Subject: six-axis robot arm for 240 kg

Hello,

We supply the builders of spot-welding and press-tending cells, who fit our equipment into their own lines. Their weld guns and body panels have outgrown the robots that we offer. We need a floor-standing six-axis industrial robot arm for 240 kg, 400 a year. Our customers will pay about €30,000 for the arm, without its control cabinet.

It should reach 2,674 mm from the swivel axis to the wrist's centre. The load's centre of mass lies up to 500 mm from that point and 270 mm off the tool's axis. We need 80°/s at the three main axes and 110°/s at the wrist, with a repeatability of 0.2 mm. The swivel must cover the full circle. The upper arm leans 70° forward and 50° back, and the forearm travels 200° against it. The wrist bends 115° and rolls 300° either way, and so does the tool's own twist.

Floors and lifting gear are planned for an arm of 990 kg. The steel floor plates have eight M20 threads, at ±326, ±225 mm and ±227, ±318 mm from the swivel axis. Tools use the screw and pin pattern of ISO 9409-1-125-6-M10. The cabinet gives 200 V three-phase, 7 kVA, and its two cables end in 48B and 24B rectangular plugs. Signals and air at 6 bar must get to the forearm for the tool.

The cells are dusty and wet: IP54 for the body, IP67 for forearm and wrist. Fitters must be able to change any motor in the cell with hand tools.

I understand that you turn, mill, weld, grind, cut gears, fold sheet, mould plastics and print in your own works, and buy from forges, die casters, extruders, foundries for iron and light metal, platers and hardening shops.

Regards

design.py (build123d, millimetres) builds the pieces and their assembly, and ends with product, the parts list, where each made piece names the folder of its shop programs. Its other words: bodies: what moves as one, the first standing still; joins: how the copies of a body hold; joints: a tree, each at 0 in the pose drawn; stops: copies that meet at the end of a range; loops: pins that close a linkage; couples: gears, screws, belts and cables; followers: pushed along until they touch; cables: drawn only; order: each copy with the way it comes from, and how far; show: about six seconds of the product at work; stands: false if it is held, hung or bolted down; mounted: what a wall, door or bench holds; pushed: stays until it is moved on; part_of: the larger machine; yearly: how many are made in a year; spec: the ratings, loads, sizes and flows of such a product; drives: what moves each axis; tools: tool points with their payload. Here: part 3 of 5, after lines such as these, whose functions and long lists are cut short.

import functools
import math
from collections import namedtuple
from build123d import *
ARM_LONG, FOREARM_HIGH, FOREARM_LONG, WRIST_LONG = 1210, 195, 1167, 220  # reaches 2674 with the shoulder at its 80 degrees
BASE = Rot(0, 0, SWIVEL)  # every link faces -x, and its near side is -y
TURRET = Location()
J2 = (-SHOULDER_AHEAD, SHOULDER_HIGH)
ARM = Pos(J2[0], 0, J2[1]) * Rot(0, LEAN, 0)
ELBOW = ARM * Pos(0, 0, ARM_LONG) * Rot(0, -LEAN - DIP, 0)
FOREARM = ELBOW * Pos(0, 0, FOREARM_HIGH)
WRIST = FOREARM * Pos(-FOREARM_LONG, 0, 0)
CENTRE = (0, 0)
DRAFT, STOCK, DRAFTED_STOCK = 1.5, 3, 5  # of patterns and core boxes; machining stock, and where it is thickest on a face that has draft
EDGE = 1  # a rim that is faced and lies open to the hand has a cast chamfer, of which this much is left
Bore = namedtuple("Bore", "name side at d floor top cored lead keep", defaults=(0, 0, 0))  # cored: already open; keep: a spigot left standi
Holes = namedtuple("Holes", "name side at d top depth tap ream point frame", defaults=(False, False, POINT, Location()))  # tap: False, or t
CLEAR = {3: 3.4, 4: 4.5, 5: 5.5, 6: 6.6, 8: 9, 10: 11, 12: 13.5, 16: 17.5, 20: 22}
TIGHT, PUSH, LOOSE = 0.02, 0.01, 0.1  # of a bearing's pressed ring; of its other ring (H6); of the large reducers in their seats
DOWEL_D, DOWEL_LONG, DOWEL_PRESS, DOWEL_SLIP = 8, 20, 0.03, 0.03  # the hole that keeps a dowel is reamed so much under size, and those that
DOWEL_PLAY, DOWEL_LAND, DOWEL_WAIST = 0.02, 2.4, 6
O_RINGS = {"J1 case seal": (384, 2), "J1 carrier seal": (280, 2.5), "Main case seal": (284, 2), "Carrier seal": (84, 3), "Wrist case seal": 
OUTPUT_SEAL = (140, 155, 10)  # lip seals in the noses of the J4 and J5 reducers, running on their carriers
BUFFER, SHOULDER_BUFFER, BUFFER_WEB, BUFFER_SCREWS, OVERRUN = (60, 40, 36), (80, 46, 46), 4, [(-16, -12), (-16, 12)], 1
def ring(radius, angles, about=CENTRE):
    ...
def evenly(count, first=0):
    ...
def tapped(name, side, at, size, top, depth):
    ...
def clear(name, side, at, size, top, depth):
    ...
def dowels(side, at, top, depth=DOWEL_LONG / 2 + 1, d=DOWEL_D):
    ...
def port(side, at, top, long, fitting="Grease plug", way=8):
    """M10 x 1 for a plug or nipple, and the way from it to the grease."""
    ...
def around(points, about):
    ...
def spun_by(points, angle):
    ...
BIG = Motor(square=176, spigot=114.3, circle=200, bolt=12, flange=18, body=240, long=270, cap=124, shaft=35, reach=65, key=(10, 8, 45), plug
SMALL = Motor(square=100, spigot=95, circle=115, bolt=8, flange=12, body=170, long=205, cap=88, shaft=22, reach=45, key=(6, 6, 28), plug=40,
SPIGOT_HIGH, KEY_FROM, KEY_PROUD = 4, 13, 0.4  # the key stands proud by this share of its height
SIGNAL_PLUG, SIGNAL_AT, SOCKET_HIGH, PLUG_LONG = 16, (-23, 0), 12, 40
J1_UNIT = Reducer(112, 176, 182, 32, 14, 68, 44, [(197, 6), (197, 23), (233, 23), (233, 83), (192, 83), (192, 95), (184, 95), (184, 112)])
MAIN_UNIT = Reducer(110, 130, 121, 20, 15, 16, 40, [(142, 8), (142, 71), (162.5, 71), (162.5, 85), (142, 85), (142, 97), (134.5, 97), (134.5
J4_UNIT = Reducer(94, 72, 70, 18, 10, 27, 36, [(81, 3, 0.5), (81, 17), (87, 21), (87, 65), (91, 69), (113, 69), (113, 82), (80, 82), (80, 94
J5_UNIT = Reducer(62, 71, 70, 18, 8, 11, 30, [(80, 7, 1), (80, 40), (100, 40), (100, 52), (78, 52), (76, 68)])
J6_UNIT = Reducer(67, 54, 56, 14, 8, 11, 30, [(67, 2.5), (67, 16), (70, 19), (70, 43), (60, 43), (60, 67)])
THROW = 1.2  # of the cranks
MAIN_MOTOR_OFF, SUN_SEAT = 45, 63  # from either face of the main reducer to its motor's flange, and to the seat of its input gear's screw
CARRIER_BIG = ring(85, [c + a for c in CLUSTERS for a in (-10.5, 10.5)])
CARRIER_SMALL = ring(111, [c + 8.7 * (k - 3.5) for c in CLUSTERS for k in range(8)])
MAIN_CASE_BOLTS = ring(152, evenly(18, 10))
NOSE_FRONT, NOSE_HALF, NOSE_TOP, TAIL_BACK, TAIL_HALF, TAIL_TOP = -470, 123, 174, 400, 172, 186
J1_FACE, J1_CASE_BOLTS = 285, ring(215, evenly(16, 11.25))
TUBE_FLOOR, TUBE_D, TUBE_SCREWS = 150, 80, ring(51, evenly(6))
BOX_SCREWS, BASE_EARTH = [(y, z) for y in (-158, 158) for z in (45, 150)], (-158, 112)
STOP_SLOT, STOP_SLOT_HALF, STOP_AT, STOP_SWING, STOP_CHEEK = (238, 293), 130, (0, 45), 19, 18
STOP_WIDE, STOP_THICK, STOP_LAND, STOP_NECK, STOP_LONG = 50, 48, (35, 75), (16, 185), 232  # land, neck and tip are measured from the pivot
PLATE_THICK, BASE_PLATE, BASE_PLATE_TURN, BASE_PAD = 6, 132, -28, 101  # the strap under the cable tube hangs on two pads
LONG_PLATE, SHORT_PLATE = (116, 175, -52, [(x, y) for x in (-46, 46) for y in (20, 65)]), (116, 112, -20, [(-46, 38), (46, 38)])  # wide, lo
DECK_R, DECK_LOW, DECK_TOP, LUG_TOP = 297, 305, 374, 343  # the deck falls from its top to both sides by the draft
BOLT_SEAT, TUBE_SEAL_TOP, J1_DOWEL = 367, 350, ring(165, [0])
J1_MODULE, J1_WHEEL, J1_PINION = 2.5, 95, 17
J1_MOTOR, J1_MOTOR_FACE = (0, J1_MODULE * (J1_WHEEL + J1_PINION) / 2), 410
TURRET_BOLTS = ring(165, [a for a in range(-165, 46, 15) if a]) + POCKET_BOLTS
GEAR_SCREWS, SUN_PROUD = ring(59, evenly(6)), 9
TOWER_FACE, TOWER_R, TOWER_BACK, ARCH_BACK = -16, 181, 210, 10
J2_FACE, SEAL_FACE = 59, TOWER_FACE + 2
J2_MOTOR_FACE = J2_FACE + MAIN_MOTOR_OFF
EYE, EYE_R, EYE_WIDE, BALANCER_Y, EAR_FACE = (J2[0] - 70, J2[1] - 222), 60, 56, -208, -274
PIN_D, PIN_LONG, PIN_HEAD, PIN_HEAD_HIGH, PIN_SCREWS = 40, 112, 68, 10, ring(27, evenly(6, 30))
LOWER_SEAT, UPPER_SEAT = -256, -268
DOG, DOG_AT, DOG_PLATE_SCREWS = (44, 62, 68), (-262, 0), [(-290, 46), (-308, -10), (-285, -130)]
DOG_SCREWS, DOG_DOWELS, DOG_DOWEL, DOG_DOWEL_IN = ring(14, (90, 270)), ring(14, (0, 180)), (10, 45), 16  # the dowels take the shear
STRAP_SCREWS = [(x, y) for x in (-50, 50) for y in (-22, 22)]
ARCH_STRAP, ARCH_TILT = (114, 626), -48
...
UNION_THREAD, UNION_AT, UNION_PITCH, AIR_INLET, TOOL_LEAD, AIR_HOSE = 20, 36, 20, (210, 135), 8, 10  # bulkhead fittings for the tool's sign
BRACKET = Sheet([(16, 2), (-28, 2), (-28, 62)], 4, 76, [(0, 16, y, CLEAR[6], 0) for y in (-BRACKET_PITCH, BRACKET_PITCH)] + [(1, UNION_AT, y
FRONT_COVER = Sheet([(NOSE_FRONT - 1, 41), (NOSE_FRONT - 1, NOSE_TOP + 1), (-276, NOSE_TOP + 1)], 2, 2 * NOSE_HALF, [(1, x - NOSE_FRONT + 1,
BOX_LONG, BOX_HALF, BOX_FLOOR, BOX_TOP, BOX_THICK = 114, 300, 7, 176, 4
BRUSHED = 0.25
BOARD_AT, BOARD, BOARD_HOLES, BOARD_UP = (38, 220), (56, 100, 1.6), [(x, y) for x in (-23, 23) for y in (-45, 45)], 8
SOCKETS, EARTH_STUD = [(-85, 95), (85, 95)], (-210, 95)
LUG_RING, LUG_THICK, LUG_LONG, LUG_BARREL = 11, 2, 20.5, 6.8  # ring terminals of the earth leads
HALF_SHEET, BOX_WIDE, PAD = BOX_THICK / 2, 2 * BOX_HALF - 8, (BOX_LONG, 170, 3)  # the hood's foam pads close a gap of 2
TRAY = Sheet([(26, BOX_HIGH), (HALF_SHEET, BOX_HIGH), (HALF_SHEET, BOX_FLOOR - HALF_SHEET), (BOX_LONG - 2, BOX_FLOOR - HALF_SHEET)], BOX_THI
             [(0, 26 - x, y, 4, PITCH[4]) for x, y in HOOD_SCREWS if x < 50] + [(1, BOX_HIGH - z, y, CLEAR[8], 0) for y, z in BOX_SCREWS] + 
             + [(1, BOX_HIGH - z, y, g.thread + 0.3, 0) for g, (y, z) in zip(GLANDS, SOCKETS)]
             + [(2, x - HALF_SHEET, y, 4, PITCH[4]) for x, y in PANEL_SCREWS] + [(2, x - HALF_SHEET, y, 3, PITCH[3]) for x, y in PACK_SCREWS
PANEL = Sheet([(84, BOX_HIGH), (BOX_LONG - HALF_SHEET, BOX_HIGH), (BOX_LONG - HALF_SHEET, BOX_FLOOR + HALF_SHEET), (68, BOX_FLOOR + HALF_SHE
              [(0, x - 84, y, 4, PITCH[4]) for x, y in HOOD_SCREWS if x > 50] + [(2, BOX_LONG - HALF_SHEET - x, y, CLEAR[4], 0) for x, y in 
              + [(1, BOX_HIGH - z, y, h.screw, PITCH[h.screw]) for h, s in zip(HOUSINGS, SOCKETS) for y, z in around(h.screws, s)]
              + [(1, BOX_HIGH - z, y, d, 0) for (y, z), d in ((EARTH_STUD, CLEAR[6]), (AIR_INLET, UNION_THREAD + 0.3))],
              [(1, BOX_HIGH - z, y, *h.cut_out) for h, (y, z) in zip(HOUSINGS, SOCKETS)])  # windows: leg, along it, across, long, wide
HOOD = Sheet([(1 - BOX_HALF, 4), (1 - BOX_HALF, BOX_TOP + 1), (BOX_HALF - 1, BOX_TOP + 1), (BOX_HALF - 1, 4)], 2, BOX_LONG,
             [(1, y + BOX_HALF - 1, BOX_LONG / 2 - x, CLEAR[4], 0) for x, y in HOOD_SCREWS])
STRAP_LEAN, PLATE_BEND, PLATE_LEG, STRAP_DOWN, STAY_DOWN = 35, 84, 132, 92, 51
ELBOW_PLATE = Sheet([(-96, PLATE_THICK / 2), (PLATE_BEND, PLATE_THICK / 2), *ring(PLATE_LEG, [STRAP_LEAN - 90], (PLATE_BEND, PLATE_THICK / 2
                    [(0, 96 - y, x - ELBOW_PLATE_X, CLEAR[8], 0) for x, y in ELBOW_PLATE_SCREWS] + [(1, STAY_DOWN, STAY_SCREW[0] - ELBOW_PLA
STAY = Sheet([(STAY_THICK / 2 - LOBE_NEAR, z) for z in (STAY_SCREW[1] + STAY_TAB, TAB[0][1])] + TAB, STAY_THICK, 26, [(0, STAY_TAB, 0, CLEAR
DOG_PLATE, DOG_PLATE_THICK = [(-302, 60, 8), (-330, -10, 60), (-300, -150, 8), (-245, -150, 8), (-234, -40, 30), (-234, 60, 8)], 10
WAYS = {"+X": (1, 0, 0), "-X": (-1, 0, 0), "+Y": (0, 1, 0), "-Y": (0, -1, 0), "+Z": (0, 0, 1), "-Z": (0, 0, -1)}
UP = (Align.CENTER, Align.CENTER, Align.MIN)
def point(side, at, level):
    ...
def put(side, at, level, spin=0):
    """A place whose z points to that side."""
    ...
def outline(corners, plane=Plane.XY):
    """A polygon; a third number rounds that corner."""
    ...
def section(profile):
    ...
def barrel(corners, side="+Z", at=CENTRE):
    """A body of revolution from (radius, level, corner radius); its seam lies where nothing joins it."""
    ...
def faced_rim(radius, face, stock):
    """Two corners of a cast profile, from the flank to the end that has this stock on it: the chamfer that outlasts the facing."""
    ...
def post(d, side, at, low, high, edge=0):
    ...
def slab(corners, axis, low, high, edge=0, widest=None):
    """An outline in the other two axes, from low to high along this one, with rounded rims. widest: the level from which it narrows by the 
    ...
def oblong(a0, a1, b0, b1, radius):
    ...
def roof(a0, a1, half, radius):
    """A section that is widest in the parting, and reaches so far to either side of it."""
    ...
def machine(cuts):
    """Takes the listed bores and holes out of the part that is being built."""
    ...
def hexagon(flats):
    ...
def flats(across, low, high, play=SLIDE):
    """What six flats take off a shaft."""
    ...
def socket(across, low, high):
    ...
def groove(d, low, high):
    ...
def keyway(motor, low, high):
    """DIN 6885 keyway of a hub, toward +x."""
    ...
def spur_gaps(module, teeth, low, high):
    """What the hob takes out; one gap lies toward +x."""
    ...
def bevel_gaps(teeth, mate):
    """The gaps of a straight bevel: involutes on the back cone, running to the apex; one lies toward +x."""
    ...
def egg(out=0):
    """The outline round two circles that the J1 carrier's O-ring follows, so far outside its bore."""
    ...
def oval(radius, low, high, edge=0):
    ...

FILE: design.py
@functools.cache
def tilt_skin():
    """Parted in the plane of both axes."""
    front, half = NOSE_FACE - DRAFTED_STOCK, NOSE_HALF_WIDE
    with BuildPart() as tilt:
        # nose, waisted to let the neck swing past, and set back beside the wrist body's flange
        loft([outline(roof(near, far, half, corner), Plane.YZ.offset(x)) for x, near, far, corner in ((front - 1, -half - 1, half + 1, 30), (-146, -83, 85, 38), (-120, -89, 99, 24), (-50, -89, 99, 24))], ruled=True)
        add(slab([(front - 1, -half - 2), (-132, -half - 2, 10), (-92, -33, 30), (-61, -20, 28), (-61, 20, 28), (-92, 33, 30), (-132, half + 2, 10), (front - 1, half + 2)], "Y", -100, 110), mode=Mode.INTERSECT)
        add(slab([(front, -110), (-57, -110), (-57, 35), (-86.5, 35, 4), (-86.5, 110), (front, 110)], "Z", -80, 80, widest=0), mode=Mode.INTERSECT)
        # far cheek
        loft([outline(roof(near, far, high, 6), Plane.YZ.offset(x)) for x, near, far, high in ((-156, 58, 77, 42), (-129, CHEEK_NEAR, CHEEK_FAR - 5, 62), (-95, CHEEK_NEAR, CHEEK_FAR - 5, 72), (-36, CHEEK_NEAR, CHEEK_FAR - 5, 89))], ruled=True)
        add(barrel([(0, 76), (CHEEK_R - 11, 76), (CHEEK_R - 4, 85, 10), *faced_rim(CHEEK_R - 1, CHEEK_FAR, 6), (0, CHEEK_FAR + 6)], "+Y") & slab(oblong(-110, 110, CHEEK_NEAR, CHEEK_FAR + DRAFTED_STOCK, 0), "Z", -110, 110, widest=0))
        # oval gear case
        add(oval(OVAL_R, OVAL_FACE - 12, -50, 12 + EDGE) & slab(oblong(-160, 80, OVAL_FACE - DRAFTED_STOCK, OVAL_BACK, 0), "Z", -80, 80, widest=0))
        add(slab(oblong(FITTINGS[0][0] - 10, FITTINGS[1][0] + 10, FITTINGS[0][1] - 10, FITTINGS[0][1] + 10, 9), "Z", 46, FITTINGS_TOP, widest=46))
    return tilt.part


@functools.cache
def tilt_room():
    """One core for the gear case, the nose and the cheek, with a print on each"""
    with BuildPart() as room:
        add(oval(61.5, -140, -60) & slab(oblong(-150, 70, -135, OVAL_FLOOR - 2, 0), "Z", -70, 70, widest=0))
        add(barrel([(0, -80), (22, -80), (22, 62), (76, 72), (76, 140), (0, 154)], "+Y"))
        add(barrel([(0, -80), (22, -80), (22, -9), (0, -5)], "+Y", CROSS_AXES[1]))
        add(barrel([(0, -205), (56, -195), (56, NOSE_FACE + 26), (27, NOSE_FACE + 29), (26.5, -99, 3), (0, -95)], "+X"))
    return room.part


def make_tilt_housing():
    with BuildPart() as tilt:
        add(tilt_skin())
        add(tilt_room(), mode=Mode.SUBTRACT)
        machine(TILT_CUTS + TILT_JIG)
    return tilt.part


# ================================================================ turned and hobbed pieces
def turned_piece(profile, *cuts):
    """A turned blank less its teeth, flats, sockets and grooves."""
    with BuildPart() as piece:
        revolve(section(profile), Axis.Z)
        for cut in cuts:
            add(cut, mode=Mode.SUBTRACT)
    return piece.part


def end_hole(side, top):
    return tapped("end screw", side, [CENTRE], 6, top, 12)


TUBE_HOLES = [clear("screws", "+Z", TUBE_SCREWS, 6, 8, 9)]
GEAR_HOLES = [clear("screws", "+Z", GEAR_SCREWS, 8, CENTRE_GEAR[2][1], 22)]
PIN_HOLES = [Bore("counterbores", "+Z", PIN_SCREWS, 11, 4, PIN_HEAD_HIGH), clear("screws", "+Z", PIN_SCREWS, 6, 4, 5)]
# The nipple feeds the bearing of either eye: a groove round the pin meets the hole in the inner ring however that stands. The nipple's thread also takes a puller
PIN_GROOVES, GROOVE_ROUND, GROOVE_DEEP = [seat - BALANCER_Y for seat in (LOWER_SEAT, UPPER_SEAT)], 3, 1.2
PIN_JIG = [*port("+Z", CENTRE, PIN_HEAD_HIGH, 74, "Grease nipple"), Holes("grease ways", "+X", [(0, z) for z in PIN_GROOVES], 4, PIN_D / 2, PIN_D / 2 - 2)]
PACK_HOLES = [clear("screws", "-Z", PACK_SCREWS_AT, 6, 0, PACK_FLANGE + 1)]
J4_WHEEL_HOLES, J5_WHEEL_HOLES = ([Holes("ways for the cartridge's screws", "+Z", PACK_SCREWS_AT, 11, wheel[10][1], 20)] for wheel in (J4_WHEEL, J5_WHEEL))
CARTRIDGE_HOLES = [clear("screws", "-Z", CARTRIDGE_SCREWS, 5, 0, CARTRIDGE_FLANGE + 1)]
CROSS_HOLES, STUB_HOLES = [end_hole("-Z", 0), end_hole("+Z", CROSS_LONG)], [end_hole("-Z", STUB_HEXES[0][0])]
EYE_OUTLINE = [(-EYE_R, -EYE_R, EYE_R - 0.5), (EYE_R, -EYE_R, EYE_R - 0.5), (EYE_R, 14, 50), (38, EYE_NECK, 3), (-38, EYE_NECK, 3), (-EYE_R, 14, 50)]
EYE_CUTS = [Bore("bearing seat", "+Z", [CENTRE], 62 - TIGHT, -EYE_WIDE / 2 - 1, EYE_WIDE / 2, 0, 1), tapped("rod thread", "+Y", [CENTRE], 24, EYE_NECK, 38)]
LEVER_SEAT = Bore("bush seat", "+Z", [CENTRE], LEVER_BUSH_D, -1, STOP_THICK, 0, 0.5)
PULLER_HOLES = [tapped("puller thread", "-Z", [CENTRE], 8, 0, 16)]  # of the stop pin
DOG_SUNK = 22
DOG_HOLES = [Bore("counterbores", "-Z", DOG_SCREWS, 25, DOG_SUNK, 0), clear("screws", "-Z", DOG_SCREWS, 16, DOG_SUNK, DOG[2] - DOG_SUNK + 1)]
DOG_JIG = [dowels("+Z", DOG_DOWELS, DOG[2], DOG_DOWEL[1] - DOG_DOWEL_IN - DOG_PLATE_THICK + 1, DOG_DOWEL[0] + DOWEL_SLIP)]
RISER_OUTLINE = oblong(*RISER_PLATE[:2], -RISER_PLATE[2] / 2, RISER_PLATE[2] / 2, 6)
RISER_HOLES = [tapped("strap screws", "+Z", STRAP_SCREWS, 6, PLATE_THICK, 9), clear("screws", "+Z", around(RISER_SCREWS, (0, -RISER_AT)), 8, PLATE_THICK, 7)]
DOG_PLATE_HOLES = [clear("screws", "+Z", DOG_PLATE_SCREWS, 10, DOG_PLATE_THICK, DOG_PLATE_THICK + 1), clear("dog screws", "+Z", around(DOG_SCREWS, DOG_AT), 16, DOG_PLATE_THICK, DOG_PLATE_THICK + 1),
                   clear("dowels", "+Z", around(DOG_DOWELS, DOG_AT), DOG_DOWEL[0], DOG_PLATE_THICK, DOG_PLATE_THICK + 1)]


def make_tool_flange():
    with BuildPart() as flange:
        revolve(section(FLANGE), Axis.Z)
        machine(FLANGE_CUTS + FLANGE_JIG)
    return flange.part


def make_cable_tube():
    with BuildPart() as tube:
        revolve(section(CABLE_TUBE), Axis.Z)
        machine(TUBE_HOLES)
    return tube.part


def make_centre_gear():
    with BuildPart() as gear:
        revolve(section(CENTRE_GEAR), Axis.Z)
        add(spur_gaps(J1_MODULE, J1_WHEEL, -1, 25), mode=Mode.SUBTRACT)
        machine(GEAR_HOLES)
    return gear.part


def make_swivel_pinion():
    return turned_piece(SWIVEL_PINION, spur_gaps(J1_MODULE, J1_PINION, -1, 27), keyway(BIG, 58, 113))


def make_pivot_pin():
    with BuildPart() as pin:
        revolve(section(PIVOT_PIN), Axis.Z)
        with Locations(*[Pos(0, 0, z) * Rot(0, 0, 90) for z in PIN_GROOVES]):
            Torus(PIN_D / 2 - GROOVE_DEEP + GROOVE_ROUND, GROOVE_ROUND, mode=Mode.SUBTRACT)
        machine(PIN_HOLES + PIN_JIG)
    return pin.part


def make_j4_wheel():
    with BuildPart() as wheel:
        revolve(section(J4_WHEEL), Axis.Z)
        add([*spur_gaps(WRIST_MODULE, WRIST_WHEEL, J4_WHEEL[9][1] - 1, J4_WHEEL[10][1] + 1), flats(J4_HEX, -1, HEX_LONG - 2), groove(*J4_GROOVE)], mode=Mode.SUBTRACT)
        machine(J4_WHEEL_HOLES)
    return wheel.part


def make_j5_wheel():
    with BuildPart() as wheel:
        revolve(section(J5_WHEEL), Axis.Z)
        add([*spur_gaps(WRIST_MODULE, WRIST_WHEEL, J5_WHEEL[9][1] - 1, J5_WHEEL[10][1] + 1), flats(J5_HEX, -1, HEX_LONG), groove(*J5_GROOVE)], mode=Mode.SUBTRACT)
        machine(J5_WHEEL_HOLES)
    return wheel.part


def make_wheel_cartridge():
    with BuildPart() as cartridge:
        revolve(section(PACK_CARTRIDGE), Axis.Z)
        machine(PACK_HOLES)
    return cartridge.part


def make_j4_pinion():
    return turned_piece(J4_PINION, spur_gaps(WRIST_MODULE, WRIST_PINION, J4_PINION_LONG - PINION_WIDE - 1, J4_PINION_LONG + 1), keyway(SMALL, -1, SHAFT_END + 1))


def make_j5_pinion():
    return turned_piece(J5_PINION, spur_gaps(WRIST_MODULE, WRIST_PINION, J5_PINION_LONG - PINION_WIDE - 1, J5_PINION_LONG + 1), keyway(SMALL, -1, SHAFT_END + 1))


def make_coupling():
    with BuildPart() as coupling:
        revolve(section(COUPLING), Axis.Z)
        add([flats(J6_HEX, -1, HEX_LONG), keyway(SMALL, COUPLING[-1][1] + 3, COUPLING[-3][1] + 1)], mode=Mode.SUBTRACT)
        machine([SET_SCREW])
    return coupling.part


def make_wrist_spur():
    return turned_piece(SPUR, spur_gaps(WRIST_MODULE, SPUR_TEETH, -1, 14), socket(J6_HEX, -1, 20))


def make_mitre_gear():
    return turned_piece(MITRE, bevel_gaps(MITRE_TEETH, MITRE_TEETH), socket(J6_HEX, MITRE_TOE - 1, MITRE_BACK + 1))


def make_crown_gear():
    return turned_piece(CROWN, bevel_gaps(CROWN_TEETH, MITRE_TEETH), socket(J6_HEX, 26, 41))


def make_bevel_pinion():
    return turned_piece(BEVEL_PINION, bevel_gaps(MITRE_TEETH, CROWN_TEETH), flats(J5_HEX, BEVEL_HEX[0], BEVEL_HEX[1] + 1), groove(*BEVEL_GROOVE))


def make_cartridge():
    with BuildPart() as cartridge:
        revolve(section(CARTRIDGE), Axis.Z)
        machine(CARTRIDGE_HOLES)
    return cartridge.part


def make_cross_shaft():
    with BuildPart() as shaft:
        revolve(section(CROSS_SHAFT), Axis.Z)
        add([flats(J6_HEX, *span) for span in CROSS_HEXES], mode=Mode.SUBTRACT)
        machine(CROSS_HOLES)
    return shaft.part


def make_stub_shaft():
    with BuildPart() as shaft:
        revolve(section(STUB_SHAFT), Axis.Z)
        add([*(flats(J6_HEX, *span) for span in STUB_HEXES), groove(*STUB_GROOVE)], mode=Mode.SUBTRACT)
        machine(STUB_HOLES)
    return shaft.part


def make_tube_bush():
    return turned_piece(TUBE_BUSH)


def make_eye_spacer():
    return turned_piece(EYE_SPACER)


def make_cross_spacer():
    return turned_piece(CROSS_SPACER)


def make_lever_bush():
    return turned_piece(LEVER_BUSH)


def make_stop_pin():
    with BuildPart() as pin:
        revolve(section(STOP_PIN), Axis.Z)
        machine(PULLER_HOLES)
    return pin.part


def tube_profile(outside, across, long):
    return [(across / 2, 0, TUBE_LEAD), (outside / 2, 0), (outside / 2, long), (across / 2, long, TUBE_LEAD)]


def drive_tube(outside, across, start, end):
    """A tube with a hexagon socket at each end; it floats between the shoulders of its two stubs."""
    long = end - start
    return turned_piece(tube_profile(outside, across, long), socket(across, -1, HEX_LONG + 2), socket(across, long - HEX_LONG - 2, long + 1))


def make_j4_tube():
    return drive_tube(*J4_TUBE)


def make_j5_tube():
    return drive_tube(*J5_TUBE)


def make_j6_tube():
    return drive_tube(*J6_TUBE)


# ================================================================ milled, cut and bent pieces
def make_rod_eye():
    with BuildPart() as eye:
        extrude(outline(EYE_OUTLINE), EYE_WIDE / 2, both=True)
        machine(EYE_CUTS)
    return eye.part


def make_wrist_cover():
    with BuildPart() as cover:
        with BuildSketch():
            with Locations((-OVAL_LONG / 2, 0)):
                SlotCenterToCenter(OVAL_LONG, 2 * OVAL_R)
        extrude(amount=COVER_THICK)
        chamfer(cover.faces().sort_by(Axis.Z)[-1].edges(), 1)
        machine(COVER_CUTS)
    return cover.part


def make_dog():
    with BuildPart() as dog:
        extrude(outline(oblong(-DOG[0] / 2, DOG[0] / 2, -DOG[1] / 2, DOG[1] / 2, 2)), DOG[2])
        machine(DOG_HOLES + DOG_JIG)
    return dog.part


def make_stop_lever():
    """It tapers as its load falls, and its head flares by the swing, so that the flank which meets the dog stands upright."""
    half, (neck, at) = STOP_WIDE / 2, STOP_NECK
    side = [(half, -half, half - 0.5), (half, STOP_LAND[1] + 5, 100), (neck, at, 25), (neck + (STOP_LONG - at) * math.tan(math.radians(STOP_SWING)), STOP_LONG, 10)]
    with BuildPart() as lever:
        extrude(outline(side + [(-x, *rest) for x, *rest in side[::-1]]), STOP_THICK, dir=WAYS["+Z"])
        machine([LEVER_SEAT, LEVER_SEAT._replace(side="-Z", floor=STOP_THICK + 1, top=0)])
    return lever.part


def plate(corners, thick, holes):
    with BuildPart() as piece:
        extrude(outline(corners), thick, dir=WAYS["+Z"])
        for cut in holes:
            with Locations(*[(*p, thick) for p in cut.at]):
                Hole(cut.d / 2)
    return piece.part


def strap_plate(wide, long, strap, screws):
    """Outline and holes of a plate that carries a harness strap."""
    return oblong(-wide / 2, wide / 2, -long / 2, long / 2, 6), [tapped("strap screws", "+Z", around(STRAP_SCREWS, (0, strap)), 6, PLATE_THICK, 9), clear("screws", "+Z", screws, 8, PLATE_THICK, 7)]


def make_long_plate():
    corners, holes = strap_plate(*LONG_PLATE)
    return plate(corners, PLATE_THICK, holes)


def make_short_plate():
    corners, holes = strap_plate(*SHORT_PLATE)
    return plate(corners, PLATE_THICK, holes)


def make_elbow_plate():
    return folded(ELBOW_PLATE)


def make_elbow_stay():
    return folded(STAY)


def make_riser_plate():
    return plate(RISER_OUTLINE, PLATE_THICK, RISER_HOLES)


def make_dog_plate():
    return plate(DOG_PLATE, DOG_PLATE_THICK, DOG_PLATE_HOLES)


def on_leg(sheet, leg, along, across):
    """The middle of the sheet at a place on one leg: x runs along the leg, z through the sheet."""
    a, b = (Vector(x, across, z) for x, z in sheet.path[leg:leg + 2])
    way = (b - a).normalized()
    return Plane(a + way * along, x_dir=way, z_dir=way.cross(Vector(0, 1, 0)))


def on_face(sheet, leg, along, across):
    return on_leg(sheet, leg, along, across).offset(sheet.thick / 2).location


def folded(sheet, edge=0):
    """Sheet bent along its path, with an inside radius of one thickness. edge: the break all round its outline."""
    with BuildPart() as piece:
        with BuildSketch(Plane.XZ):
            with BuildLine():
                FilletPolyline(*sheet.path, radius=1.5 * sheet.thick)
            trace(line_width=sheet.thick)
        extrude(amount=sheet.wide / 2, both=True)
        if edge:
            ends = [piece.faces().sort_by_distance((x, 0, z))[0] for x, z in (sheet.path[0], sheet.path[-1])]
            chamfer(ShapeList([*piece.faces().filter_by(Axis.Y), *ends]).edges(), edge)
        for leg, along, across, d, _ in sheet.holes:
            with Locations(on_leg(sheet, leg, along, across)):
                Cylinder(d / 2, 2 * sheet.thick, mode=Mode.SUBTRACT)
        for leg, along, across, long, wide in sheet.windows:
            with BuildSketch(on_leg(sheet, leg, along, across)):
                RectangleRounded(long, wide, 3)
            extrude(amount=sheet.thick, both=True, mode=Mode.SUBTRACT)
    return piece.part


def make_strap():
    return folded(STRAP)


def make_strap_liner():
    return folded(LINER)


def make_tool_bracket():
    return folded(BRACKET)


def make_front_cover():
    return folded(FRONT_COVER)


def make_box_tray():
    return folded(TRAY, BRUSHED)


def make_socket_panel():
    return folded(PANEL, BRUSHED)


def make_box_hood():
    return folded(HOOD, BRUSHED)


def make_battery_board():
    with BuildPart() as board:
        Box(*BOARD, align=UP)
        with Locations(*[(*p, BOARD[2]) for p in BOARD_HOLES]):
            Hole(1.6)
    return board.part


def tube(bore, outside, low, high):
    return turned_piece([(bore / 2, low), (outside / 2, low), (outside / 2, high), (bore / 2, high)])


def drilled(part, cuts):
    """A bought part with its plain and tapped holes."""
    with BuildPart() as piece:
        add(part)
        for cut in cuts:
            with Locations(*[put(cut.side, at, cut.top) * Pos(0, 0, -cut.depth) for at in cut.at]):
                Cylinder(cut.d / 2, cut.depth, align=UP, mode=Mode.SUBTRACT)
    return piece.part


def threads(cuts):
    return [{"male": False, "d": c.d, "pitch": c.tap, "from": point(c.side, at, c.top), "to": point(c.side, at, c.top - int(c.side[0] + "1") * c.depth)} for c in cuts if c.tap for at in c.at]


@functools.cache
def make_screw(size, long, low=False):
    """ISO 4762 socket cap screw; low: ISO 7380 button head."""
    head, high, key = ({5: 9.5, 6: 10.5, 10: 17.5}[size], 0.55 * size, {5: 3, 6: 4, 10: 6}[size]) if low else ({3: 5.5, 4: 7, 5: 8.5, 6: 10, 8: 13, 10: 16}.get(size, 1.5 * size), size, {3: 2.5, 4: 3, 5: 4, 6: 5, 20: 17}.get(size, size - 2))
    return turned_piece([(0, -long), (size / 2, -long, size / 16), (size / 2, 0), (head / 2, 0), (head / 2, high, high * (0.6 if low else 0.1)), (0, high)], socket(key, high * 0.45, high + 1))


@functools.cache
def make_washer_screw(size, long):
    """Socket cap screw with a captive hardened washer; the origin is under the washer."""
    with BuildPart() as screw:
        add(Pos(0, 0, size / 5) * make_screw(size, long))
        Cylinder(size, size / 5, align=UP)
    return screw.part


@functools.cache
def make_washer(bore, outside, thick):
    return tube(bore, outside, 0, thick)


@functools.cache
def make_circlip(shaft):
    """DIN 471, as it sits in its groove."""
    (groove_d, *_), thick, lug, back, hole, wide, gap = CIRCLIPS[shaft]
    inner, across = groove_d / 2, gap / 2 + wide / 2
    down = math.sqrt((inner + lug - hole) ** 2 - across ** 2)
    with BuildPart() as clip:
        with BuildSketch():
            with Locations((0, 0.2 * back)):
                Circle(inner + 0.8 * back)
            with Locations((-across, -0.6 * inner), (across, -0.6 * inner)):
                Rectangle(wide, inner + lug, align=(Align.CENTER, Align.MAX))
            Circle(inner + lug, mode=Mode.INTERSECT)
            Circle(inner, mode=Mode.SUBTRACT)
            Rectangle(gap, inner + 2 * lug, align=(Align.CENTER, Align.MAX), mode=Mode.SUBTRACT)
            with Locations((-across, -down), (across, -down)):
                Circle(hole / 2, mode=Mode.SUBTRACT)
        extrude(amount=thick)
    return clip.part


@functools.cache
def make_ring(bore, outside, wide, inner):
    """One ring of a rolling bearing; the row of balls or needles is drawn on the outer one."""
    r, deep = bore / 2, (outside - bore) / 2
    race = [(0.32, 0), (0.32, 0.3), (0.22, 0.4), (0.22, 0.6), (0.32, 0.7), (0.32, 1)]
    rest = [(0, 1, 0.4), (0, 0, 0.4)] if inner else [(0.68, 1), (1, 1, 0.4), (1, 0, 0.4), (0.68, 0)]
    row = race if inner else [(0.68, 0.22), (0.4, 0.26), (0.325, 0.3), (0.225, 0.4), (0.225, 0.6), (0.325, 0.7), (0.4, 0.74), (0.68, 0.78)]
    return turned_piece([(r + a * deep, b * wide, *edge) for a, b, *edge in row + rest])


def make_needle_bearing():
    return turned_piece([(8.52, 0), (11.5, 0, 0.6), (11.5, NEEDLES, 0.6), (8.52, NEEDLES)])

@functools.cache
def make_lip_seal(shaft, outside, wide):
    r, deep = shaft / 2, (outside - shaft) / 2
    return turned_piece([(r + a * deep, b * wide) for a, b in [(0.2, 0), (1, 0), (1, 1), (0.76, 1), (0.72, 0.28), (0.32, 0.28), (0.34, 0.9), (0.18, 0.95), (0, 0.72), (0.2, 0.28)]])


def make_v_ring():
    """Slim V-ring, stretched onto its seat, with the lip at its free height of 10.5."""
    return turned_piece([(162.3, 0), (169, 0, 0.5), (169, 4), (164.6, 4.6), (169.4, 9.6), (168.4, 10.5), (162.8, 6), (162.3, 4)])


@functools.cache
def make_o_ring(bore, cord):
    with BuildPart() as seal:
        Torus((bore + cord) / 2, cord / 2)
    return seal.part


def make_egg_ring():
    cord = O_RINGS["J1 carrier seal"][1]
    path = egg(cord / 2)
    with BuildPart() as seal:
        with BuildSketch(Plane(path @ 0, z_dir=path % 0)):
            Circle(cord / 2)
        sweep(path=path)
    return seal.part


def make_dowel(d, long):
    return turned_piece([(0, 0), (d / 2, 0, d / 10), (d / 2, long, d / 10), (0, long)])


def make_diamond_pin():
    """The lower half is the shank. Four flats leave the head a land toward +y and one toward -y."""
    r, head, half = DOWEL_D / 2, (DOWEL_D - DOWEL_PLAY) / 2, DOWEL_LONG / 2
    land = (DOWEL_LAND / 2, math.sqrt(head ** 2 - DOWEL_LAND ** 2 / 4))
    apex = land[1] * DOWEL_WAIST / (DOWEL_WAIST - DOWEL_LAND)
    with BuildPart() as pin:
        revolve(section([(0, 0), (r, 0, r / 5), (r, half), (head, half), (head, DOWEL_LONG, r / 5), (0, DOWEL_LONG)]), Axis.Z)
        with BuildSketch(Plane.XY.offset(half)):
            Circle(DOWEL_D)
            add(outline([(DOWEL_WAIST / 2, 0), (0, apex), (-DOWEL_WAIST / 2, 0), (0, -apex)]), mode=Mode.SUBTRACT)
        extrude(amount=half, mode=Mode.SUBTRACT)
    return pin.part


def make_buffer(long, wide, thick):
    with BuildPart() as pad:
        extrude(outline(oblong(-long / 2, long / 2, -wide / 2, wide / 2, 3)), thick)
        with Locations(*[(*p, thick) for p in BUFFER_SCREWS]):
            CounterBoreHole(CLEAR[5] / 2, 5, thick - BUFFER_WEB)
    return pad.part


def make_union(bore):
    """A bulkhead fitting whose collar stands on z = 0."""
    with BuildPart() as union:
        revolve(section([(bore / 2, -22), (UNION_THREAD / 2, -22, 0.8), (UNION_THREAD / 2, 16, 1), (bore / 2, 16)]), Axis.Z)
        add(hexagon_nut(UNION_THREAD - 2, 24, 0, 5))
    return union.part


def make_set_screw():
    return turned_piece([(0, -6), (3, -6, 0.6), (3, 0), (0, 0)], socket(3, -2.3, 1))


def hexagon_nut(bore, across, low, high):
    with BuildPart() as nut:
        with BuildSketch(Plane.XY.offset(low)):
            add(hexagon(across))
            Circle(bore / 2, mode=Mode.SUBTRACT)
        extrude(amount=high - low)
    return nut.part


def make_union_nut():
    return hexagon_nut(UNION_THREAD, 24, 0, 3)


def make_earth_nut():
    return hexagon_nut(6, 10, 0, 5.2)


def make_gland(g):
    """Cable gland, tightened on its cable: body, seal and dome nut are drawn as one."""
    r, dome = g.cable / 2, 0.48 * g.flats
    with BuildPart() as gland:
        revolve(section([(r + 0.4, -g.thread_long), (g.thread / 2, -g.thread_long, 0.7), (g.thread / 2, 0), (dome, 0), (dome, g.high, 0.15 * g.flats), (r, g.high), (r, 0.3 * g.high), (r + 0.4, 0.3 * g.high)]), Axis.Z)
        add([hexagon_nut(g.thread - 4, g.flats, low * g.high, high * g.high) for low, high in ((0, 0.24), (0.27, 0.64))])
    return gland.part


def make_gland_nut(g):
    return hexagon_nut(g.thread, g.nut_flats, 0, g.nut_thick)


def make_ring_terminal():
    with BuildPart() as terminal:
        with BuildSketch():
            Circle(LUG_RING / 2)
            Rectangle(LUG_LONG - 6, 4, align=(Align.MIN, Align.CENTER))
            Circle(3.2, mode=Mode.SUBTRACT)
        extrude(amount=LUG_THICK)
        add(post(LUG_BARREL, "X", (0, LUG_BARREL / 2), LUG_LONG - 9, LUG_LONG))
    return terminal.part


def make_cable_clip():
    """A rubber-lined P-clip, closed; the origin is under its screw."""
    outside = CLIP_D / 2 + CLIP_BAND
    with BuildPart() as clip:
        with BuildSketch(Plane.XZ):
            with Locations((-7, 0)):
                Rectangle(CLIP_OFF + 7, CLIP_TAB, align=(Align.MIN, Align.MIN))
            with Locations((CLIP_OFF, outside - 0.5)):
                Circle(outside)
                Circle(CLIP_D / 2, mode=Mode.SUBTRACT)
        extrude(amount=CLIP_WIDE / 2, both=True)
        Cylinder(3.2, 3 * CLIP_TAB, mode=Mode.SUBTRACT)
    return clip.part


def make_hood_pad():
    with BuildPart() as pad:
        Box(*PAD, align=UP)
    return pad.part


def make_grease_nipple():
    """DIN 71412 A, with the ball that closes it."""
    with BuildPart() as nipple:
        revolve(section([(1.25, -5.5), (5, -5.5, 0.6), (5, 0), (3, 0), (3, 3), (2.45, 4.4), (2.45, 5.8), (3.25, 6.8), (3.25, 7.9), (1.6, 10.5), (1, 10.5), (1, 10), (0, 10), (0, 3), (1.25, 3)]), Axis.Z)
        add(Rot(0, 0, 30) * hexagon_nut(4, 11, 0, 3))
        with Locations((0, 0, 9.6)):
            Sphere(0.9)
    return nipple.part


@functools.cache
def make_plug():
    return turned_piece([(0, -8), (5, -8, 0.6), (5, 0), (0, 0)], socket(5, -4, 1))


def key_shape(motor):
    wide, high, long = motor.key
    with BuildPart() as key:
        with BuildSketch(Plane.YZ.offset(motor.shaft / 2 - (1 - KEY_PROUD) * high)):
            with Locations((0, -KEY_FROM - long / 2)):
                SlotOverall(long, wide, rotation=90)
        extrude(amount=high)
    return key.part


@functools.cache
def make_motor(m, part):
    """Servo motor, flange on z = 0 and shaft toward -z: frame, stator, rotor, bearing, brake or encoder."""
    half, r, s = m.square / 2, m.shaft / 2, m.square / 100
    bearing, room, stator_end, brake_end = r + 14 * s, 43 * s, m.body - 60, m.body - 12
    if part == "stator":
        return turned_piece([(30 * s, 32, 4), (room, 32, 3), (room, stator_end, 3), (30 * s, stator_end, 4), (27 * s, stator_end - 14), (27 * s, 46)])
    if part == "bearing":
        return tube(2 * r, 2 * bearing, 0, 14)
    if part == "brake":
        return turned_piece([(r + 3, brake_end), (room, brake_end), (room, stator_end + 22), (37 * s, stator_end + 22), (37 * s, stator_end + 29), (r + 3, stator_end + 29)])
    if part == "rotor":
        shaft = turned_piece([(0, -m.reach), (r, -m.reach, 0.5), (r, -HUB_OFF), (r + 2, -HUB_OFF), (r + 2, -2.1), (r, -2.1), (r, 24), (r + 3, 24), (r + 3, 46), (26 * s, 46), (26 * s, stator_end - 14), (r + 3, stator_end - 14), (r + 3, stator_end + 4),
                              (r, stator_end + 4), (r, stator_end + 23), (35 * s, stator_end + 23), (35 * s, stator_end + 28.5), (r, stator_end + 28.5), (r, m.body + 6), (22, m.body + 6),
                              (22, m.body + 8), (0, m.body + 8)], key_shape(m))
        return drilled(shaft, [shaft_thread(m)])
    if part == "encoder":
        with BuildPart() as cap:
            revolve(section([(m.cap / 2 - 5, m.body), (m.cap / 2, m.body), (m.cap / 2, m.long, 4), (0, m.long), (0, m.body + 10), (m.cap / 2 - 5, m.body + 10)]), Axis.Z)
            add([post(d, "Z", at, m.long - 1, m.long + SOCKET_HIGH) for d, at in ((m.plug, m.plug_at), (SIGNAL_PLUG, SIGNAL_AT))])
        return cap.part
    notch = m.circle / 2 / math.sqrt(2) - 0.9 * m.bolt
    with BuildPart() as frame:
        add(slab(oblong(-half, half, -half, half, 11 * s), "Z", 0, m.flange))
        grooves = [(half - deep, at + off) for at in m.fins for deep, off in ((0, -3.5), (6, -3), (6, 3), (0, 3.5))]
        add(slab([p for a in evenly(4) for p in spun_by([*grooves, (half, notch - 2), (half - 2, notch), (notch + 4, notch), (notch, notch + 4), (notch, half - 2), (notch - 2, half)], a)], "Z", m.flange, m.body))
        add(barrel([(0, -SPIGOT_HIGH), (m.spigot / 2, -SPIGOT_HIGH, 0.5), (m.spigot / 2, 1), (0, 1)]))
        revolve(section([(0, -5), (20.1, -5), (20.1, -2), (r + 0.5, -2), (r + 0.5, 10), (bearing, 10), (bearing, 26), (room, 26), (room, stator_end + 2), (bearing, stator_end + 2), (bearing, stator_end + 18),
                         (r + 1, stator_end + 18), (r + 1, stator_end + 21), (room, stator_end + 21), (room, brake_end), (r + 1, brake_end), (r + 1, m.body + 1), (0, m.body + 1)]), Axis.Z, mode=Mode.SUBTRACT)
    return drilled(frame.part, [clear("bolts", "+Z", ring(m.circle / 2, evenly(4, 45)), m.bolt, m.flange, m.flange)])


def shaft_thread(motor):
    return tapped("end screw", "-Z", [CENTRE], 10 if motor is BIG else 8, -motor.reach, 22)


def motor_bearings(motor):
    return [Pos(0, 0, 10), Pos(0, 0, motor.body - 56)]


@functools.cache
def make_cable_plug(d):
    return turned_piece([(d / 2, 0), (d / 2 + 3, 0, 0.5), (d / 2 + 3, 15, 1), (d / 2 + 1, 15), (d / 2 + 1, 30), (d / 3, PLUG_LONG), (0, PLUG_LONG), (0, SOCKET_HIGH - 1), (d / 2, SOCKET_HIGH - 1)])


def layout(u):
    """Inside a reducer: pin radius, disc radius, crank circle, and where each disc and the planets begin."""
    pin = math.pi * u.ring / u.pins / 3.2
    disc = u.ring - pin - THROW - 0.3
    start, end = u.lip_deep + u.bearing + 0.5, u.long - u.bearing - 2.5
    thick = (end - start) * 0.38
    return pin, disc, (u.sun + 0.95 * disc) / 2, (start, end - thick, thick), (start + thick + 0.5, end - thick - 0.5)


def unit_holes(u, part):
    return {(J1_UNIT.long, "case"): [clear("bolts", "-Z", J1_CASE_BOLTS, 16, 23, 60)],
            (J1_UNIT.long, "carrier"): [tapped("bolts", "-Z", [(x, -y) for x, y in TURRET_BOLTS], 16, 0, 31), dowels("-Z", J1_DOWEL, 0)],
            (J1_UNIT.long, "input"): [tapped("screws", "-Z", GEAR_SCREWS, 8, -SUN_PROUD, 16)],
            (MAIN_UNIT.long, "case"): [clear("bolts", "-Z", MAIN_CASE_BOLTS, 10, 71, 14)],
            (MAIN_UNIT.long, "carrier"): [tapped("big bolts", "-Z", [(x, -y) for x, y in CARRIER_BIG], 16, 0, 28), tapped("small bolts", "-Z", [(x, -y) for x, y in CARRIER_SMALL], 10, 0, 18)],
            (J4_UNIT.long, "case"): [tapped("bolts", "+Z", J4_CASE_BOLTS, 8, 82, 13), dowels("+Z", J4_CASE_DOWEL, 82, 13)],
            (J4_UNIT.long, "carrier"): [tapped("bolts", "-Z", NECK_BOLTS, 8, 0, 15), dowels("-Z", NECK_DOWEL, 0)],
            (J5_UNIT.long, "case"): [clear("bolts", "+Z", J5_CASE_BOLTS, 8, 52, 12)],
            (J5_UNIT.long, "carrier"): [tapped("bolts", "-Z", TEE_BOLTS, 8, 0, 16), dowels("-Z", TEE_DOWEL, 0)],
            (J5_UNIT.long, "input"): [end_hole("-Z", 27.3 - J5_FACE)],
            (J6_UNIT.long, "case"): [clear("bolts", "-Z", J6_CASE_BOLTS, 8, 31, 12)],
            (J6_UNIT.long, "carrier"): [tapped("bolts", "-Z", spun_by(FLANGE_BOLTS, -J6_PHASE), FLANGE_BOLT, 0, 18), dowels("-Z", spun_by([(x, -y) for x, y in FLANGE_DOWEL], -J6_PHASE), 0)],
            (J6_UNIT.long, "input"): [end_hole("+Z", CROSS_AXES[1][0] - J6_FACE - 16.3)]}.get((u.long, part), [])


def reducer_input(u):
    """The input gear: hollow for J1 and J4, on a keyed hub for J2 and J3, on a shaft of its own for J5 and J6."""
    if u is J1_UNIT:
        return turned_piece([(44, -SUN_PROUD), (u.sun, -SUN_PROUD, 0.5), (u.sun, u.long - 4), (44, u.long - 4)])
    if u is MAIN_UNIT:
        return turned_piece([(17.5, HUB_OFF - MAIN_MOTOR_OFF, 1), (26, HUB_OFF - MAIN_MOTOR_OFF, 1), (26, 36, 1), (u.sun, 36), (u.sun, 74, 1), (9, 74), (9, SUN_SEAT), (5.5, SUN_SEAT), (5.5, 22), (17.5, 22)], keyway(BIG, -40, 20))
    if u is J4_UNIT:
        return turned_piece([(20, 10), (u.sun, 10), (u.sun, u.long - 0.4), (33, u.long - 0.4), (33, 99), (30, 99), (30, 129, 5), (18.5, 129), (18.5, 40), (20, 40)], flats(J4_HEX, 99, 130, INPUT_SLIDE[J4_HEX]))
    if u is J5_UNIT:
        return turned_piece([(0, 27.3 - J5_FACE), (8.5, 27.3 - J5_FACE, 1), (8.5, 40 - J5_FACE), (u.sun, 40 - J5_FACE), (u.sun, u.long - 1), (0, u.long - 1)], flats(J6_HEX, -50, 40 - J5_FACE, INPUT_SLIDE[J6_HEX]))
    apex = CROSS_AXES[1][0] - J6_FACE
    return turned_piece([(0, 10), (u.sun, 10), (u.sun, apex - MITRE_BACK), (8.5, apex - MITRE_BACK), (8.5, apex - 16.3, 1), (0, apex - 16.3)], flats(J6_HEX, apex - MITRE_BACK, apex, INPUT_SLIDE[J6_HEX]))


@functools.cache
def make_reducer(name, part):
    """Two-stage cycloidal reducer: case with ring pins, carrier, main bearing, disc, crank with its planet, or input gear. Its gear teeth and its own seals are left off"""
    u = UNITS[name]
    pin, disc, crank, (first, second, thick), planets = layout(u)
    race, hole = u.ring - u.bearing, (26 if u is MAIN_UNIT else u.sun) + 0.2
    posts, cranks, journal = ring(0.74 * disc, evenly(3, 60)), ring(crank, evenly(3)), 0.09 * disc
    with BuildPart() as piece:
        if part == "input":
            add(reducer_input(u))
        elif part == "bearing":
            add(turned_piece([(race + 0.1, 0, 1.5), (u.ring, 0), (u.ring, u.bearing, 1.5), (race + 0.1, u.bearing)]))
        elif part == "crank":
            add([post(2 * journal, "Z", CENTRE, u.lip_deep, u.long - 3), post(2 * (crank - u.sun - 0.2), "Z", CENTRE, *planets)])
        elif part == "disc":
            with BuildSketch():
                with BuildLine():
                    wave = [ring(disc - THROW * (1, 0, 1, 2)[k % 4], [a])[0] for k, a in enumerate(evenly(4 * (u.pins - 1)))]
                    add([Edge.make_three_point_arc(wave[k - 2], wave[k - 1], wave[k]) for k in range(0, len(wave), 2)])
                make_face()
                for at, r in [(CENTRE, hole + 2), *((p, journal + THROW + 0.2) for p in cranks), *((p, 0.13 * disc + THROW + 0.5) for p in posts)]:
                    with Locations(at):
                        Circle(r, mode=Mode.SUBTRACT)
            extrude(amount=thick)
        elif part == "carrier":
            mouth = {"J4": [(hole, 9.9), (22, 9.9), (22, 7), (hole, 7), (hole, 4), (31, 4), (31, 0)], "J6": [(hole, 9), (0, 9), (0, 0)]}.get(name, [(hole, 0)])
            revolve(section([*mouth, (u.lip, 0, 0.5), (u.lip, u.lip_deep - 0.1), (race, u.lip_deep - 0.1), (race, first - 0.5), (hole, first - 0.5)]), Axis.Z)
            revolve(section([(hole, second + thick + 0.5), (race, second + thick + 0.5), (race, u.long - 1.9), (race + 3, u.long - 1.9), (race + 3, u.long - 0.5), (hole, u.long - 0.5)]), Axis.Z)
            add([post(0.26 * disc, "Z", p, first - 1, second + thick + 1) for p in posts])
            add([post(2 * journal, "Z", p, u.lip_deep, u.long - 3) for p in cranks], mode=Mode.SUBTRACT)
        else:
            back = [(0, u.case[-1][1]), (0, u.long), (u.ring, u.long)] if name == "J5" else [(u.ring, u.long)]
            revolve(section([(u.lip + 0.5, u.case[0][1]), *u.case, *back, (u.ring, u.lip_deep), (u.lip + 0.5, u.lip_deep)]), Axis.Z)
            add([post(2 * pin, "Z", p, first - 0.5, second + thick + 0.5) & post(2 * u.ring + 1, "Z", CENTRE, 0, u.long) for p in ring(u.ring, evenly(u.pins))])
            if name in ("J4", "J5"):  # seat of the output seal
                add(post(OUTPUT_SEAL[1], "Z", CENTRE, 0, u.case[0][1] + OUTPUT_SEAL[2]), mode=Mode.SUBTRACT)
            if name == "J1":  # pockets between the bolt lugs
                add([Rot(0, 0, a) * slab([(200, 20), (203, 32), (236, 54), (236, 20)], "Y", -27, 27) for a in evenly(16)], mode=Mode.SUBTRACT)
            if name == "J6":  # square flange
                add((slab(oblong(-NOSE_HALF_WIDE, NOSE_HALF_WIDE, -NOSE_HALF_WIDE, NOSE_HALF_WIDE, 30), "Z", 31, 43)) - post(130, "Z", CENTRE, 30, 44))
    return drilled(piece.part, unit_holes(u, part))


UNITS = {"J1": J1_UNIT, "main": MAIN_UNIT, "J4": J4_UNIT, "J5": J5_UNIT, "J6": J6_UNIT}


def inner_places(name, part):
    """Where the copies of one part lie in a reducer."""
    u = UNITS[name]
    _, _, crank, (first, second, _), _ = layout(u)
    return {"bearing": [Pos(0, 0, u.lip_deep), Pos(0, 0, u.long - u.bearing - 2)], "disc": [Pos(THROW, 0, first), Pos(-THROW, 0, second)], "crank": [Pos(*p) for p in ring(crank, evenly(3))]}[part]


def make_balancer_barrel():
    """Gas spring barrel with its top eye; z as for the rod."""
    top, stop = BALANCER_LONG - 62, BARREL_FROM + 88 + STROKE_IN + STROKE_OUT
    with BuildPart() as shell:
        revolve(section([(ROD_D / 2 + 0.05, BARREL_FROM), (BARREL_D / 2, BARREL_FROM, 3), (BARREL_D / 2, top, 6), (0, top), (0, top - 14), (BARREL_BORE / 2 - 2, top - 14),
                         (BARREL_BORE / 2 - 2, stop), (BARREL_BORE / 2, stop), (BARREL_BORE / 2, BARREL_FROM + 48), (ROD_D / 2 + 0.05, BARREL_FROM + 48)]), Axis.Z)
        add(slab([(-26, top - 2), (26, top - 2), (42, BALANCER_LONG - 14, 30), (42, BALANCER_LONG + 42, 41), (-42, BALANCER_LONG + 42, 41), (-42, BALANCER_LONG - 14, 30)], "Y", -EYE_WIDE / 2, EYE_WIDE / 2))
        add(post(62, "Y", (0, BALANCER_LONG), -40, 40), mode=Mode.SUBTRACT)
        # seam of the head, spot face for the valve, and the way from it to the gas
        add([groove(BARREL_D - 2, BARREL_FROM + 24, BARREL_FROM + 26), post(18, "Y", VALVE_PORT.at[0], -BARREL_D, VALVE_PORT.top),
             post(3, "Z", (0, VALVE_PORT.top + 8), VALVE_PORT.at[0][1], BARREL_FROM + 50)], mode=Mode.SUBTRACT)
    return drilled(shell.part, [VALVE_PORT])


def make_balancer_valve():
    with BuildPart() as valve:
        revolve(section([(0, -6), (5, -6, 0.6), (5, 7, 1), (0, 7)]), Axis.Z)
        add(hexagon_nut(8, 14, 0, 4))
    return valve.part


def make_balancer_rod():
    piston = BARREL_FROM + 48 + STROKE_OUT
    return turned_piece([(0, EYE_NECK - 32), (12, EYE_NECK - 32, 1.5), (12, EYE_NECK), (ROD_D / 2, EYE_NECK, 1), (ROD_D / 2, piston), (BARREL_BORE / 2 - 0.05, piston), (BARREL_BORE / 2 - 0.05, piston + 40), (0, piston + 40)])


def make_bulkhead_socket(h):
    wide, long = (v / 2 for v in h.cut_out)
    with BuildPart() as housing:
        add([slab(oblong(-h.long / 2, h.long / 2, -h.wide / 2, h.wide / 2, 3), "Z", 0, 4), slab(oblong(-long - 3.5, long + 3.5, -wide - 3, wide + 3, 4), "Z", 3, h.high),
             slab(oblong(1.5 - long, long - 1.5, 1 - wide, wide - 1, 3), "Z", -22, 1)])
        add(slab(oblong(0.5 - long, long - 0.5, 0.5 - wide, wide - 0.5, 3), "Z", 18, h.high + 1), mode=Mode.SUBTRACT)
    return drilled(housing.part, [clear("screws", "+Z", h.screws, h.screw, 4, 4)])


def make_battery_pack():
    with BuildPart() as pack:
        add([slab(oblong(-10, 10, -41, 41, 4), "Z", 0, 2), slab(oblong(-27, 27, -24, 24, 3), "Z", 0, 17)])
    return drilled(pack.part, [clear("screws", "+Z", [(0, -35), (0, 35)], 3, 2, 2)])


# ================================================================ where each copy stands, and the body that carries it
def pattern(frame, side, points, level, spin=0):
    return [frame * put(side, at, level, spin) for at in points]


def on(body, *places):
    return [(body, p) for group in places for p in (group if isinstance(group, list) else [group])]


def bolt_square(motor, frame):
    return pattern(frame, "+Z", ring(motor.circle / 2, evenly(4, 45)), motor.flange)


def flat_on(frame, at, level, tilt):
    """A plate lying on a link's near side, turned about y."""
    return frame * put("-Y", at, level, -tilt)


# motors: flange, fixed body, turning body, and how the shaft stands
J1_PHASE, SPUR_PHASE = 270 + 180 / J1_PINION, 180 / SPUR_TEETH
MAIN_MOTORS = [(put("+Z", J1_MOTOR, J1_MOTOR_FACE), "turret", "J1 rotor", J1_PHASE), (put("+Y", J2, J2_MOTOR_FACE), "turret", "J2 rotor", 0),
               (ELBOW * put("+Y", CENTRE, J3_MOTOR_FACE), "elbow", "J3 rotor", 0)]
WRIST_MOTORS = [(ELBOW * put("+X", J4_MOTOR, CASE_BACK), "elbow", "J4 rotor", 0), (ELBOW * put("+X", J5_MOTOR, CASE_BACK), "elbow", "J5 rotor", -90),
                (ELBOW * put("+X", J6_MOTOR, CASE_BACK), "elbow", "J6 shaft", 0)]
# reducers: case and its body, carrier and its body, input and its body
J1_AT, J2_AT, J3_AT = put("-Z", CENTRE, J1_FACE), put("-Y", CENTRE, J2_FACE), put("+Y", CENTRE, J3_FACE)
J4_AT, J5_AT, J6_AT = WRIST * put("+X", CENTRE, J4_FACE), WRIST * put("+Y", CENTRE, J5_FACE), WRIST * put("+X", CENTRE, J6_FACE)
CROWN_AT = WRIST * put("+Y", CENTRE, 0, 180 / CROWN_TEETH)
NOSE_MITRE_AT = WRIST * Pos(CROSS_AXES[1][0], 0, 0) * put("-X", CENTRE, 0, 180 - SPUR_PHASE)
REDUCERS = {
    "J1": [(BASE * J1_AT, "base", J1_AT, "turret", J1_AT * Rot(0, 0, -90), "J1 input")],
    "main": [(ARM * J2_AT, "lower arm", Pos(J2[0], 0, J2[1]) * J2_AT * Rot(0, 0, J2_PHASE - 60), "turret", Pos(J2[0], 0, J2[1]) * J2_AT, "J2 rotor"),
             (ELBOW * J3_AT, "elbow", ARM * Pos(0, 0, ARM_LONG) * J3_AT, "lower arm", ELBOW * put("-Y", CENTRE, J3_FACE + MAIN_UNIT.long), "J3 rotor")],
    "J4": [(J4_AT, "elbow", J4_AT, "wrist", J4_AT, "J4 shaft")],
    "J5": [(J5_AT, "tilt", J5_AT, "wrist", J5_AT * Rot(0, 0, 180 / CROWN_TEETH), "J5 input")],
    "J6": [(J6_AT, "tilt", J6_AT * Rot(0, 0, J6_PHASE), "flange", J6_AT * Rot(0, 0, SPUR_PHASE), "J6 input")],
}
SHAFTS, REAR = WRIST * put("+X", CENTRE, 0), FOREARM * put("+X", CENTRE, 0)  # z along the forearm, from the wrist centre and from the elbow
CROSS = [WRIST * put("-Y", at, 0, spin) for at, spin in zip(CROSS_AXES, (0, SPUR_PHASE))]  # z outward from the forearm's centre plane
CROSS_BODIES = ["rear cross shaft", "front cross shaft"]
OVER = Rot(180, 0, 0)
CARTRIDGE_TOP, SPUR_TOP = CARTRIDGE_FLANGE - OVAL_FLOOR, 91
SHAFT_MOUTHS = [SHAFTS * Pos(0, 0, BEVEL_HEX[1]) * OVER, REAR * Pos(0, 0, J5_WHEEL_AT)]  # of the bevel pinion and the J5 wheel; z points to the grease
MITRES = [("J6 shaft", SHAFTS), *zip(CROSS_BODIES, CROSS), ("J6 input", NOSE_MITRE_AT)]
# the five gears that a washer and screw hold from the side of their teeth, and the two spurs
GEAR_ENDS = [(b, p * Pos(0, 0, MITRE_TOE) * OVER) for b, p in MITRES] + [("J5 input", CROWN_AT * Pos(0, 0, 27) * OVER)] + [(b, p * Pos(0, 0, SPUR_TOP)) for b, p in zip(CROSS_BODIES, CROSS)]
PINIONS = [(turning, at * Rot(0, 0, spin) * OVER * Pos(0, 0, HUB_OFF)) for at, _, turning, spin in WRIST_MOTORS[:2]]
SWIVEL_PINION_AT = MAIN_MOTORS[0][0] * Rot(0, 0, J1_PHASE) * Pos(0, 0, -HUB_OFF - 112)
GEAR_AT = put("+Z", CENTRE, J1_FACE + SUN_PROUD - 3, 90)
PINS = [("turret", put("-Y", EYE, LOWER_SEAT)), ("lower arm", ARM * put("-Y", PIVOT, UPPER_SEAT))]
EYE_SIDES = [(eye, pin, BALANCER * put(side, (0, z), 0)) for eye, pin, z in (("balancer rod", "turret", 0), ("balancer barrel", "lower arm", BALANCER_LONG)) for side in ("-Y", "+Y")]
LOW_PLATE_AT, HIGH_PLATE_AT = flat_on(ARM, LOW_PLATE, PAD_FACE, LOW_TILT), flat_on(ARM, HIGH_PLATE, PAD_FACE, HIGH_TILT)
ELBOW_PLATE_AT = ELBOW * LOBE_TOP * Pos(ELBOW_PLATE_X, 0, 0) * Rot(0, 0, -90)
RISER_PLATE_AT, BASE_PLATE_AT = flat_on(TURRET, (0, RISER_AT), ARCH_BACK + PLATE_THICK, 0), BASE * Rot(0, 0, BASE_PLATE_TURN) * put("-Z", (BASE_PLATE, 0), BASE_PAD, -90)
STRAPS = [("turret", flat_on(TURRET, ARCH_STRAP, TOWER_FACE, ARCH_TILT)), ("lower arm", LOW_PLATE_AT * Pos(0, LONG_PLATE[2], PLATE_THICK)),
          ("lower arm", HIGH_PLATE_AT * Pos(0, SHORT_PLATE[2], PLATE_THICK)), ("elbow", ELBOW_PLATE_AT * on_face(ELBOW_PLATE, 1, STRAP_DOWN, 0) * Rot(0, 0, 90)),
          ("turret", RISER_PLATE_AT * Pos(0, 0, PLATE_THICK)), ("base", BASE_PLATE_AT * Pos(0, SHORT_PLATE[2], PLATE_THICK))]
BOX = BASE * Pos(TAIL_BACK, 0, 0)
SOCKETS_AT = pattern(BOX, "+X", SOCKETS, BOX_LONG)
EARTHS = [("base", BOX * put("-X", EARTH_STUD, BOX_LONG - BOX_THICK)), ("base", BOX * put("+X", BASE_EARTH, BOX_THICK, -90)), ("lower arm", ARM * put("-Y", ARM_EARTH, PAD_FACE, -135))]  # the coat is masked under each
STOP = BASE * put("+X", STOP_AT, (sum(STOP_SLOT) - STOP_THICK) / 2)
COUPLING_PLACE, PACK_AT = REAR * Pos(0, 0, COUPLING_AT), REAR * Pos(0, 0, CASE_FRONT + 8 + PACK_FLANGE) * OVER
DOG_PLACE = Pos(*DOG_AT, DECK_LOW - DOG_PLATE_THICK - DOG[2])
BUFFERS = on("lower arm", [ARM * seat for seat in J2_BUFFERS + J3_BUFFERS])
BRACKET_PLACE = FOREARM * put("+Y", BRACKET_AT, BRACKET_FACE, 90)

# the tool's socket and air union on the bracket, and the air inlet in the rear panel, which is as thick
UNIONS = on("elbow", pattern(BRACKET_PLACE, "-X", [(y, BRACKET.path[1][1] + UNION_AT) for y in (-UNION_PITCH, UNION_PITCH)], BRACKET.path[1][0] - BRACKET.thick / 2)) + on("base", BOX * put("+X", AIR_INLET, BOX_LONG))
# diamond pins: body, a frame on the flange's axis whose z points into the piece that the pin is pressed in, its place, and that piece
DOWELS = [("wrist", J4_AT * OVER, NECK_DOWEL, "Wrist body-1"), ("wrist", J5_AT * OVER * Pos(0, 0, TEE_DOWEL_SUNK), TEE_DOWEL, "Wrist body-1"), ("flange", J6_AT * OVER, FLANGE_DOWEL, "Tool flange-1"),
          ("elbow", REAR * Pos(0, 0, FOREARM_FRONT), J4_CASE_DOWEL, "Forearm-1"), ("elbow", REAR * Pos(0, 0, CASE_FRONT), FOREARM_DOWEL, "Elbow housing-1"),
          ("turret", Pos(0, 0, J1_FACE), J1_DOWEL, "Turret-1")]
ALL_MOTORS = [(BIG, *m) for m in MAIN_MOTORS] + [(SMALL, *m) for m in WRIST_MOTORS]
POWER_PLUGS = [(fixed, at * Pos(*m.plug_at, m.long + 1)) for m, at, fixed, _, _ in ALL_MOTORS]
SIGNAL_PLUGS = [(fixed, at * Pos(*SIGNAL_AT, m.long + 1)) for m, at, fixed, _, _ in ALL_MOTORS]

PLACES = {
    "Base": on("base", BASE), "Turret": on("turret", TURRET), "Lower arm": on("lower arm", ARM), "Elbow housing": on("elbow", ELBOW), "Forearm": on("elbow", FOREARM),
    "Wrist body": on("wrist", WRIST), "Tilt housing": on("tilt", WRIST), "Wrist cover": on("tilt", WRIST * put("-Y", CENTRE, OVAL_FACE)),
    "Tool flange": on("flange", WRIST * put("-X", CENTRE, J6_FACE + 2)),
    "Cable tube": on("base", BASE * Pos(0, 0, TUBE_FLOOR)), "Centre gear": on("J1 input", GEAR_AT), "Swivel pinion": on("J1 rotor", SWIVEL_PINION_AT),
    "Pivot pin": PINS, "Rod eye": on("balancer rod", BALANCER * put("-Y", CENTRE, 0)), "Balancer barrel": on("balancer barrel", BALANCER), "Balancer rod": on("balancer rod", BALANCER),
    "Balancer valve": on("balancer barrel", pattern(BALANCER, VALVE_PORT.side, VALVE_PORT.at, VALVE_PORT.top)),
    "J4 wheel": on("J4 shaft", REAR * Pos(0, 0, J4_WHEEL_AT)), "J5 wheel": on("J5 shaft", REAR * Pos(0, 0, J5_WHEEL_AT)), "Coupling": on("J6 shaft", COUPLING_PLACE),
    "Wheel cartridge": on("elbow", PACK_AT), "J4 pinion": PINIONS[:1], "J5 pinion": PINIONS[1:],
    "Thrust bearing cage": on("J6 shaft", SHAFTS * Pos(0, 0, MITRE_BACK - SHIM)), "Thrust bearing washer": on("J5 shaft", SHAFTS * Pos(0, 0, BEVEL_TOE - 1)),
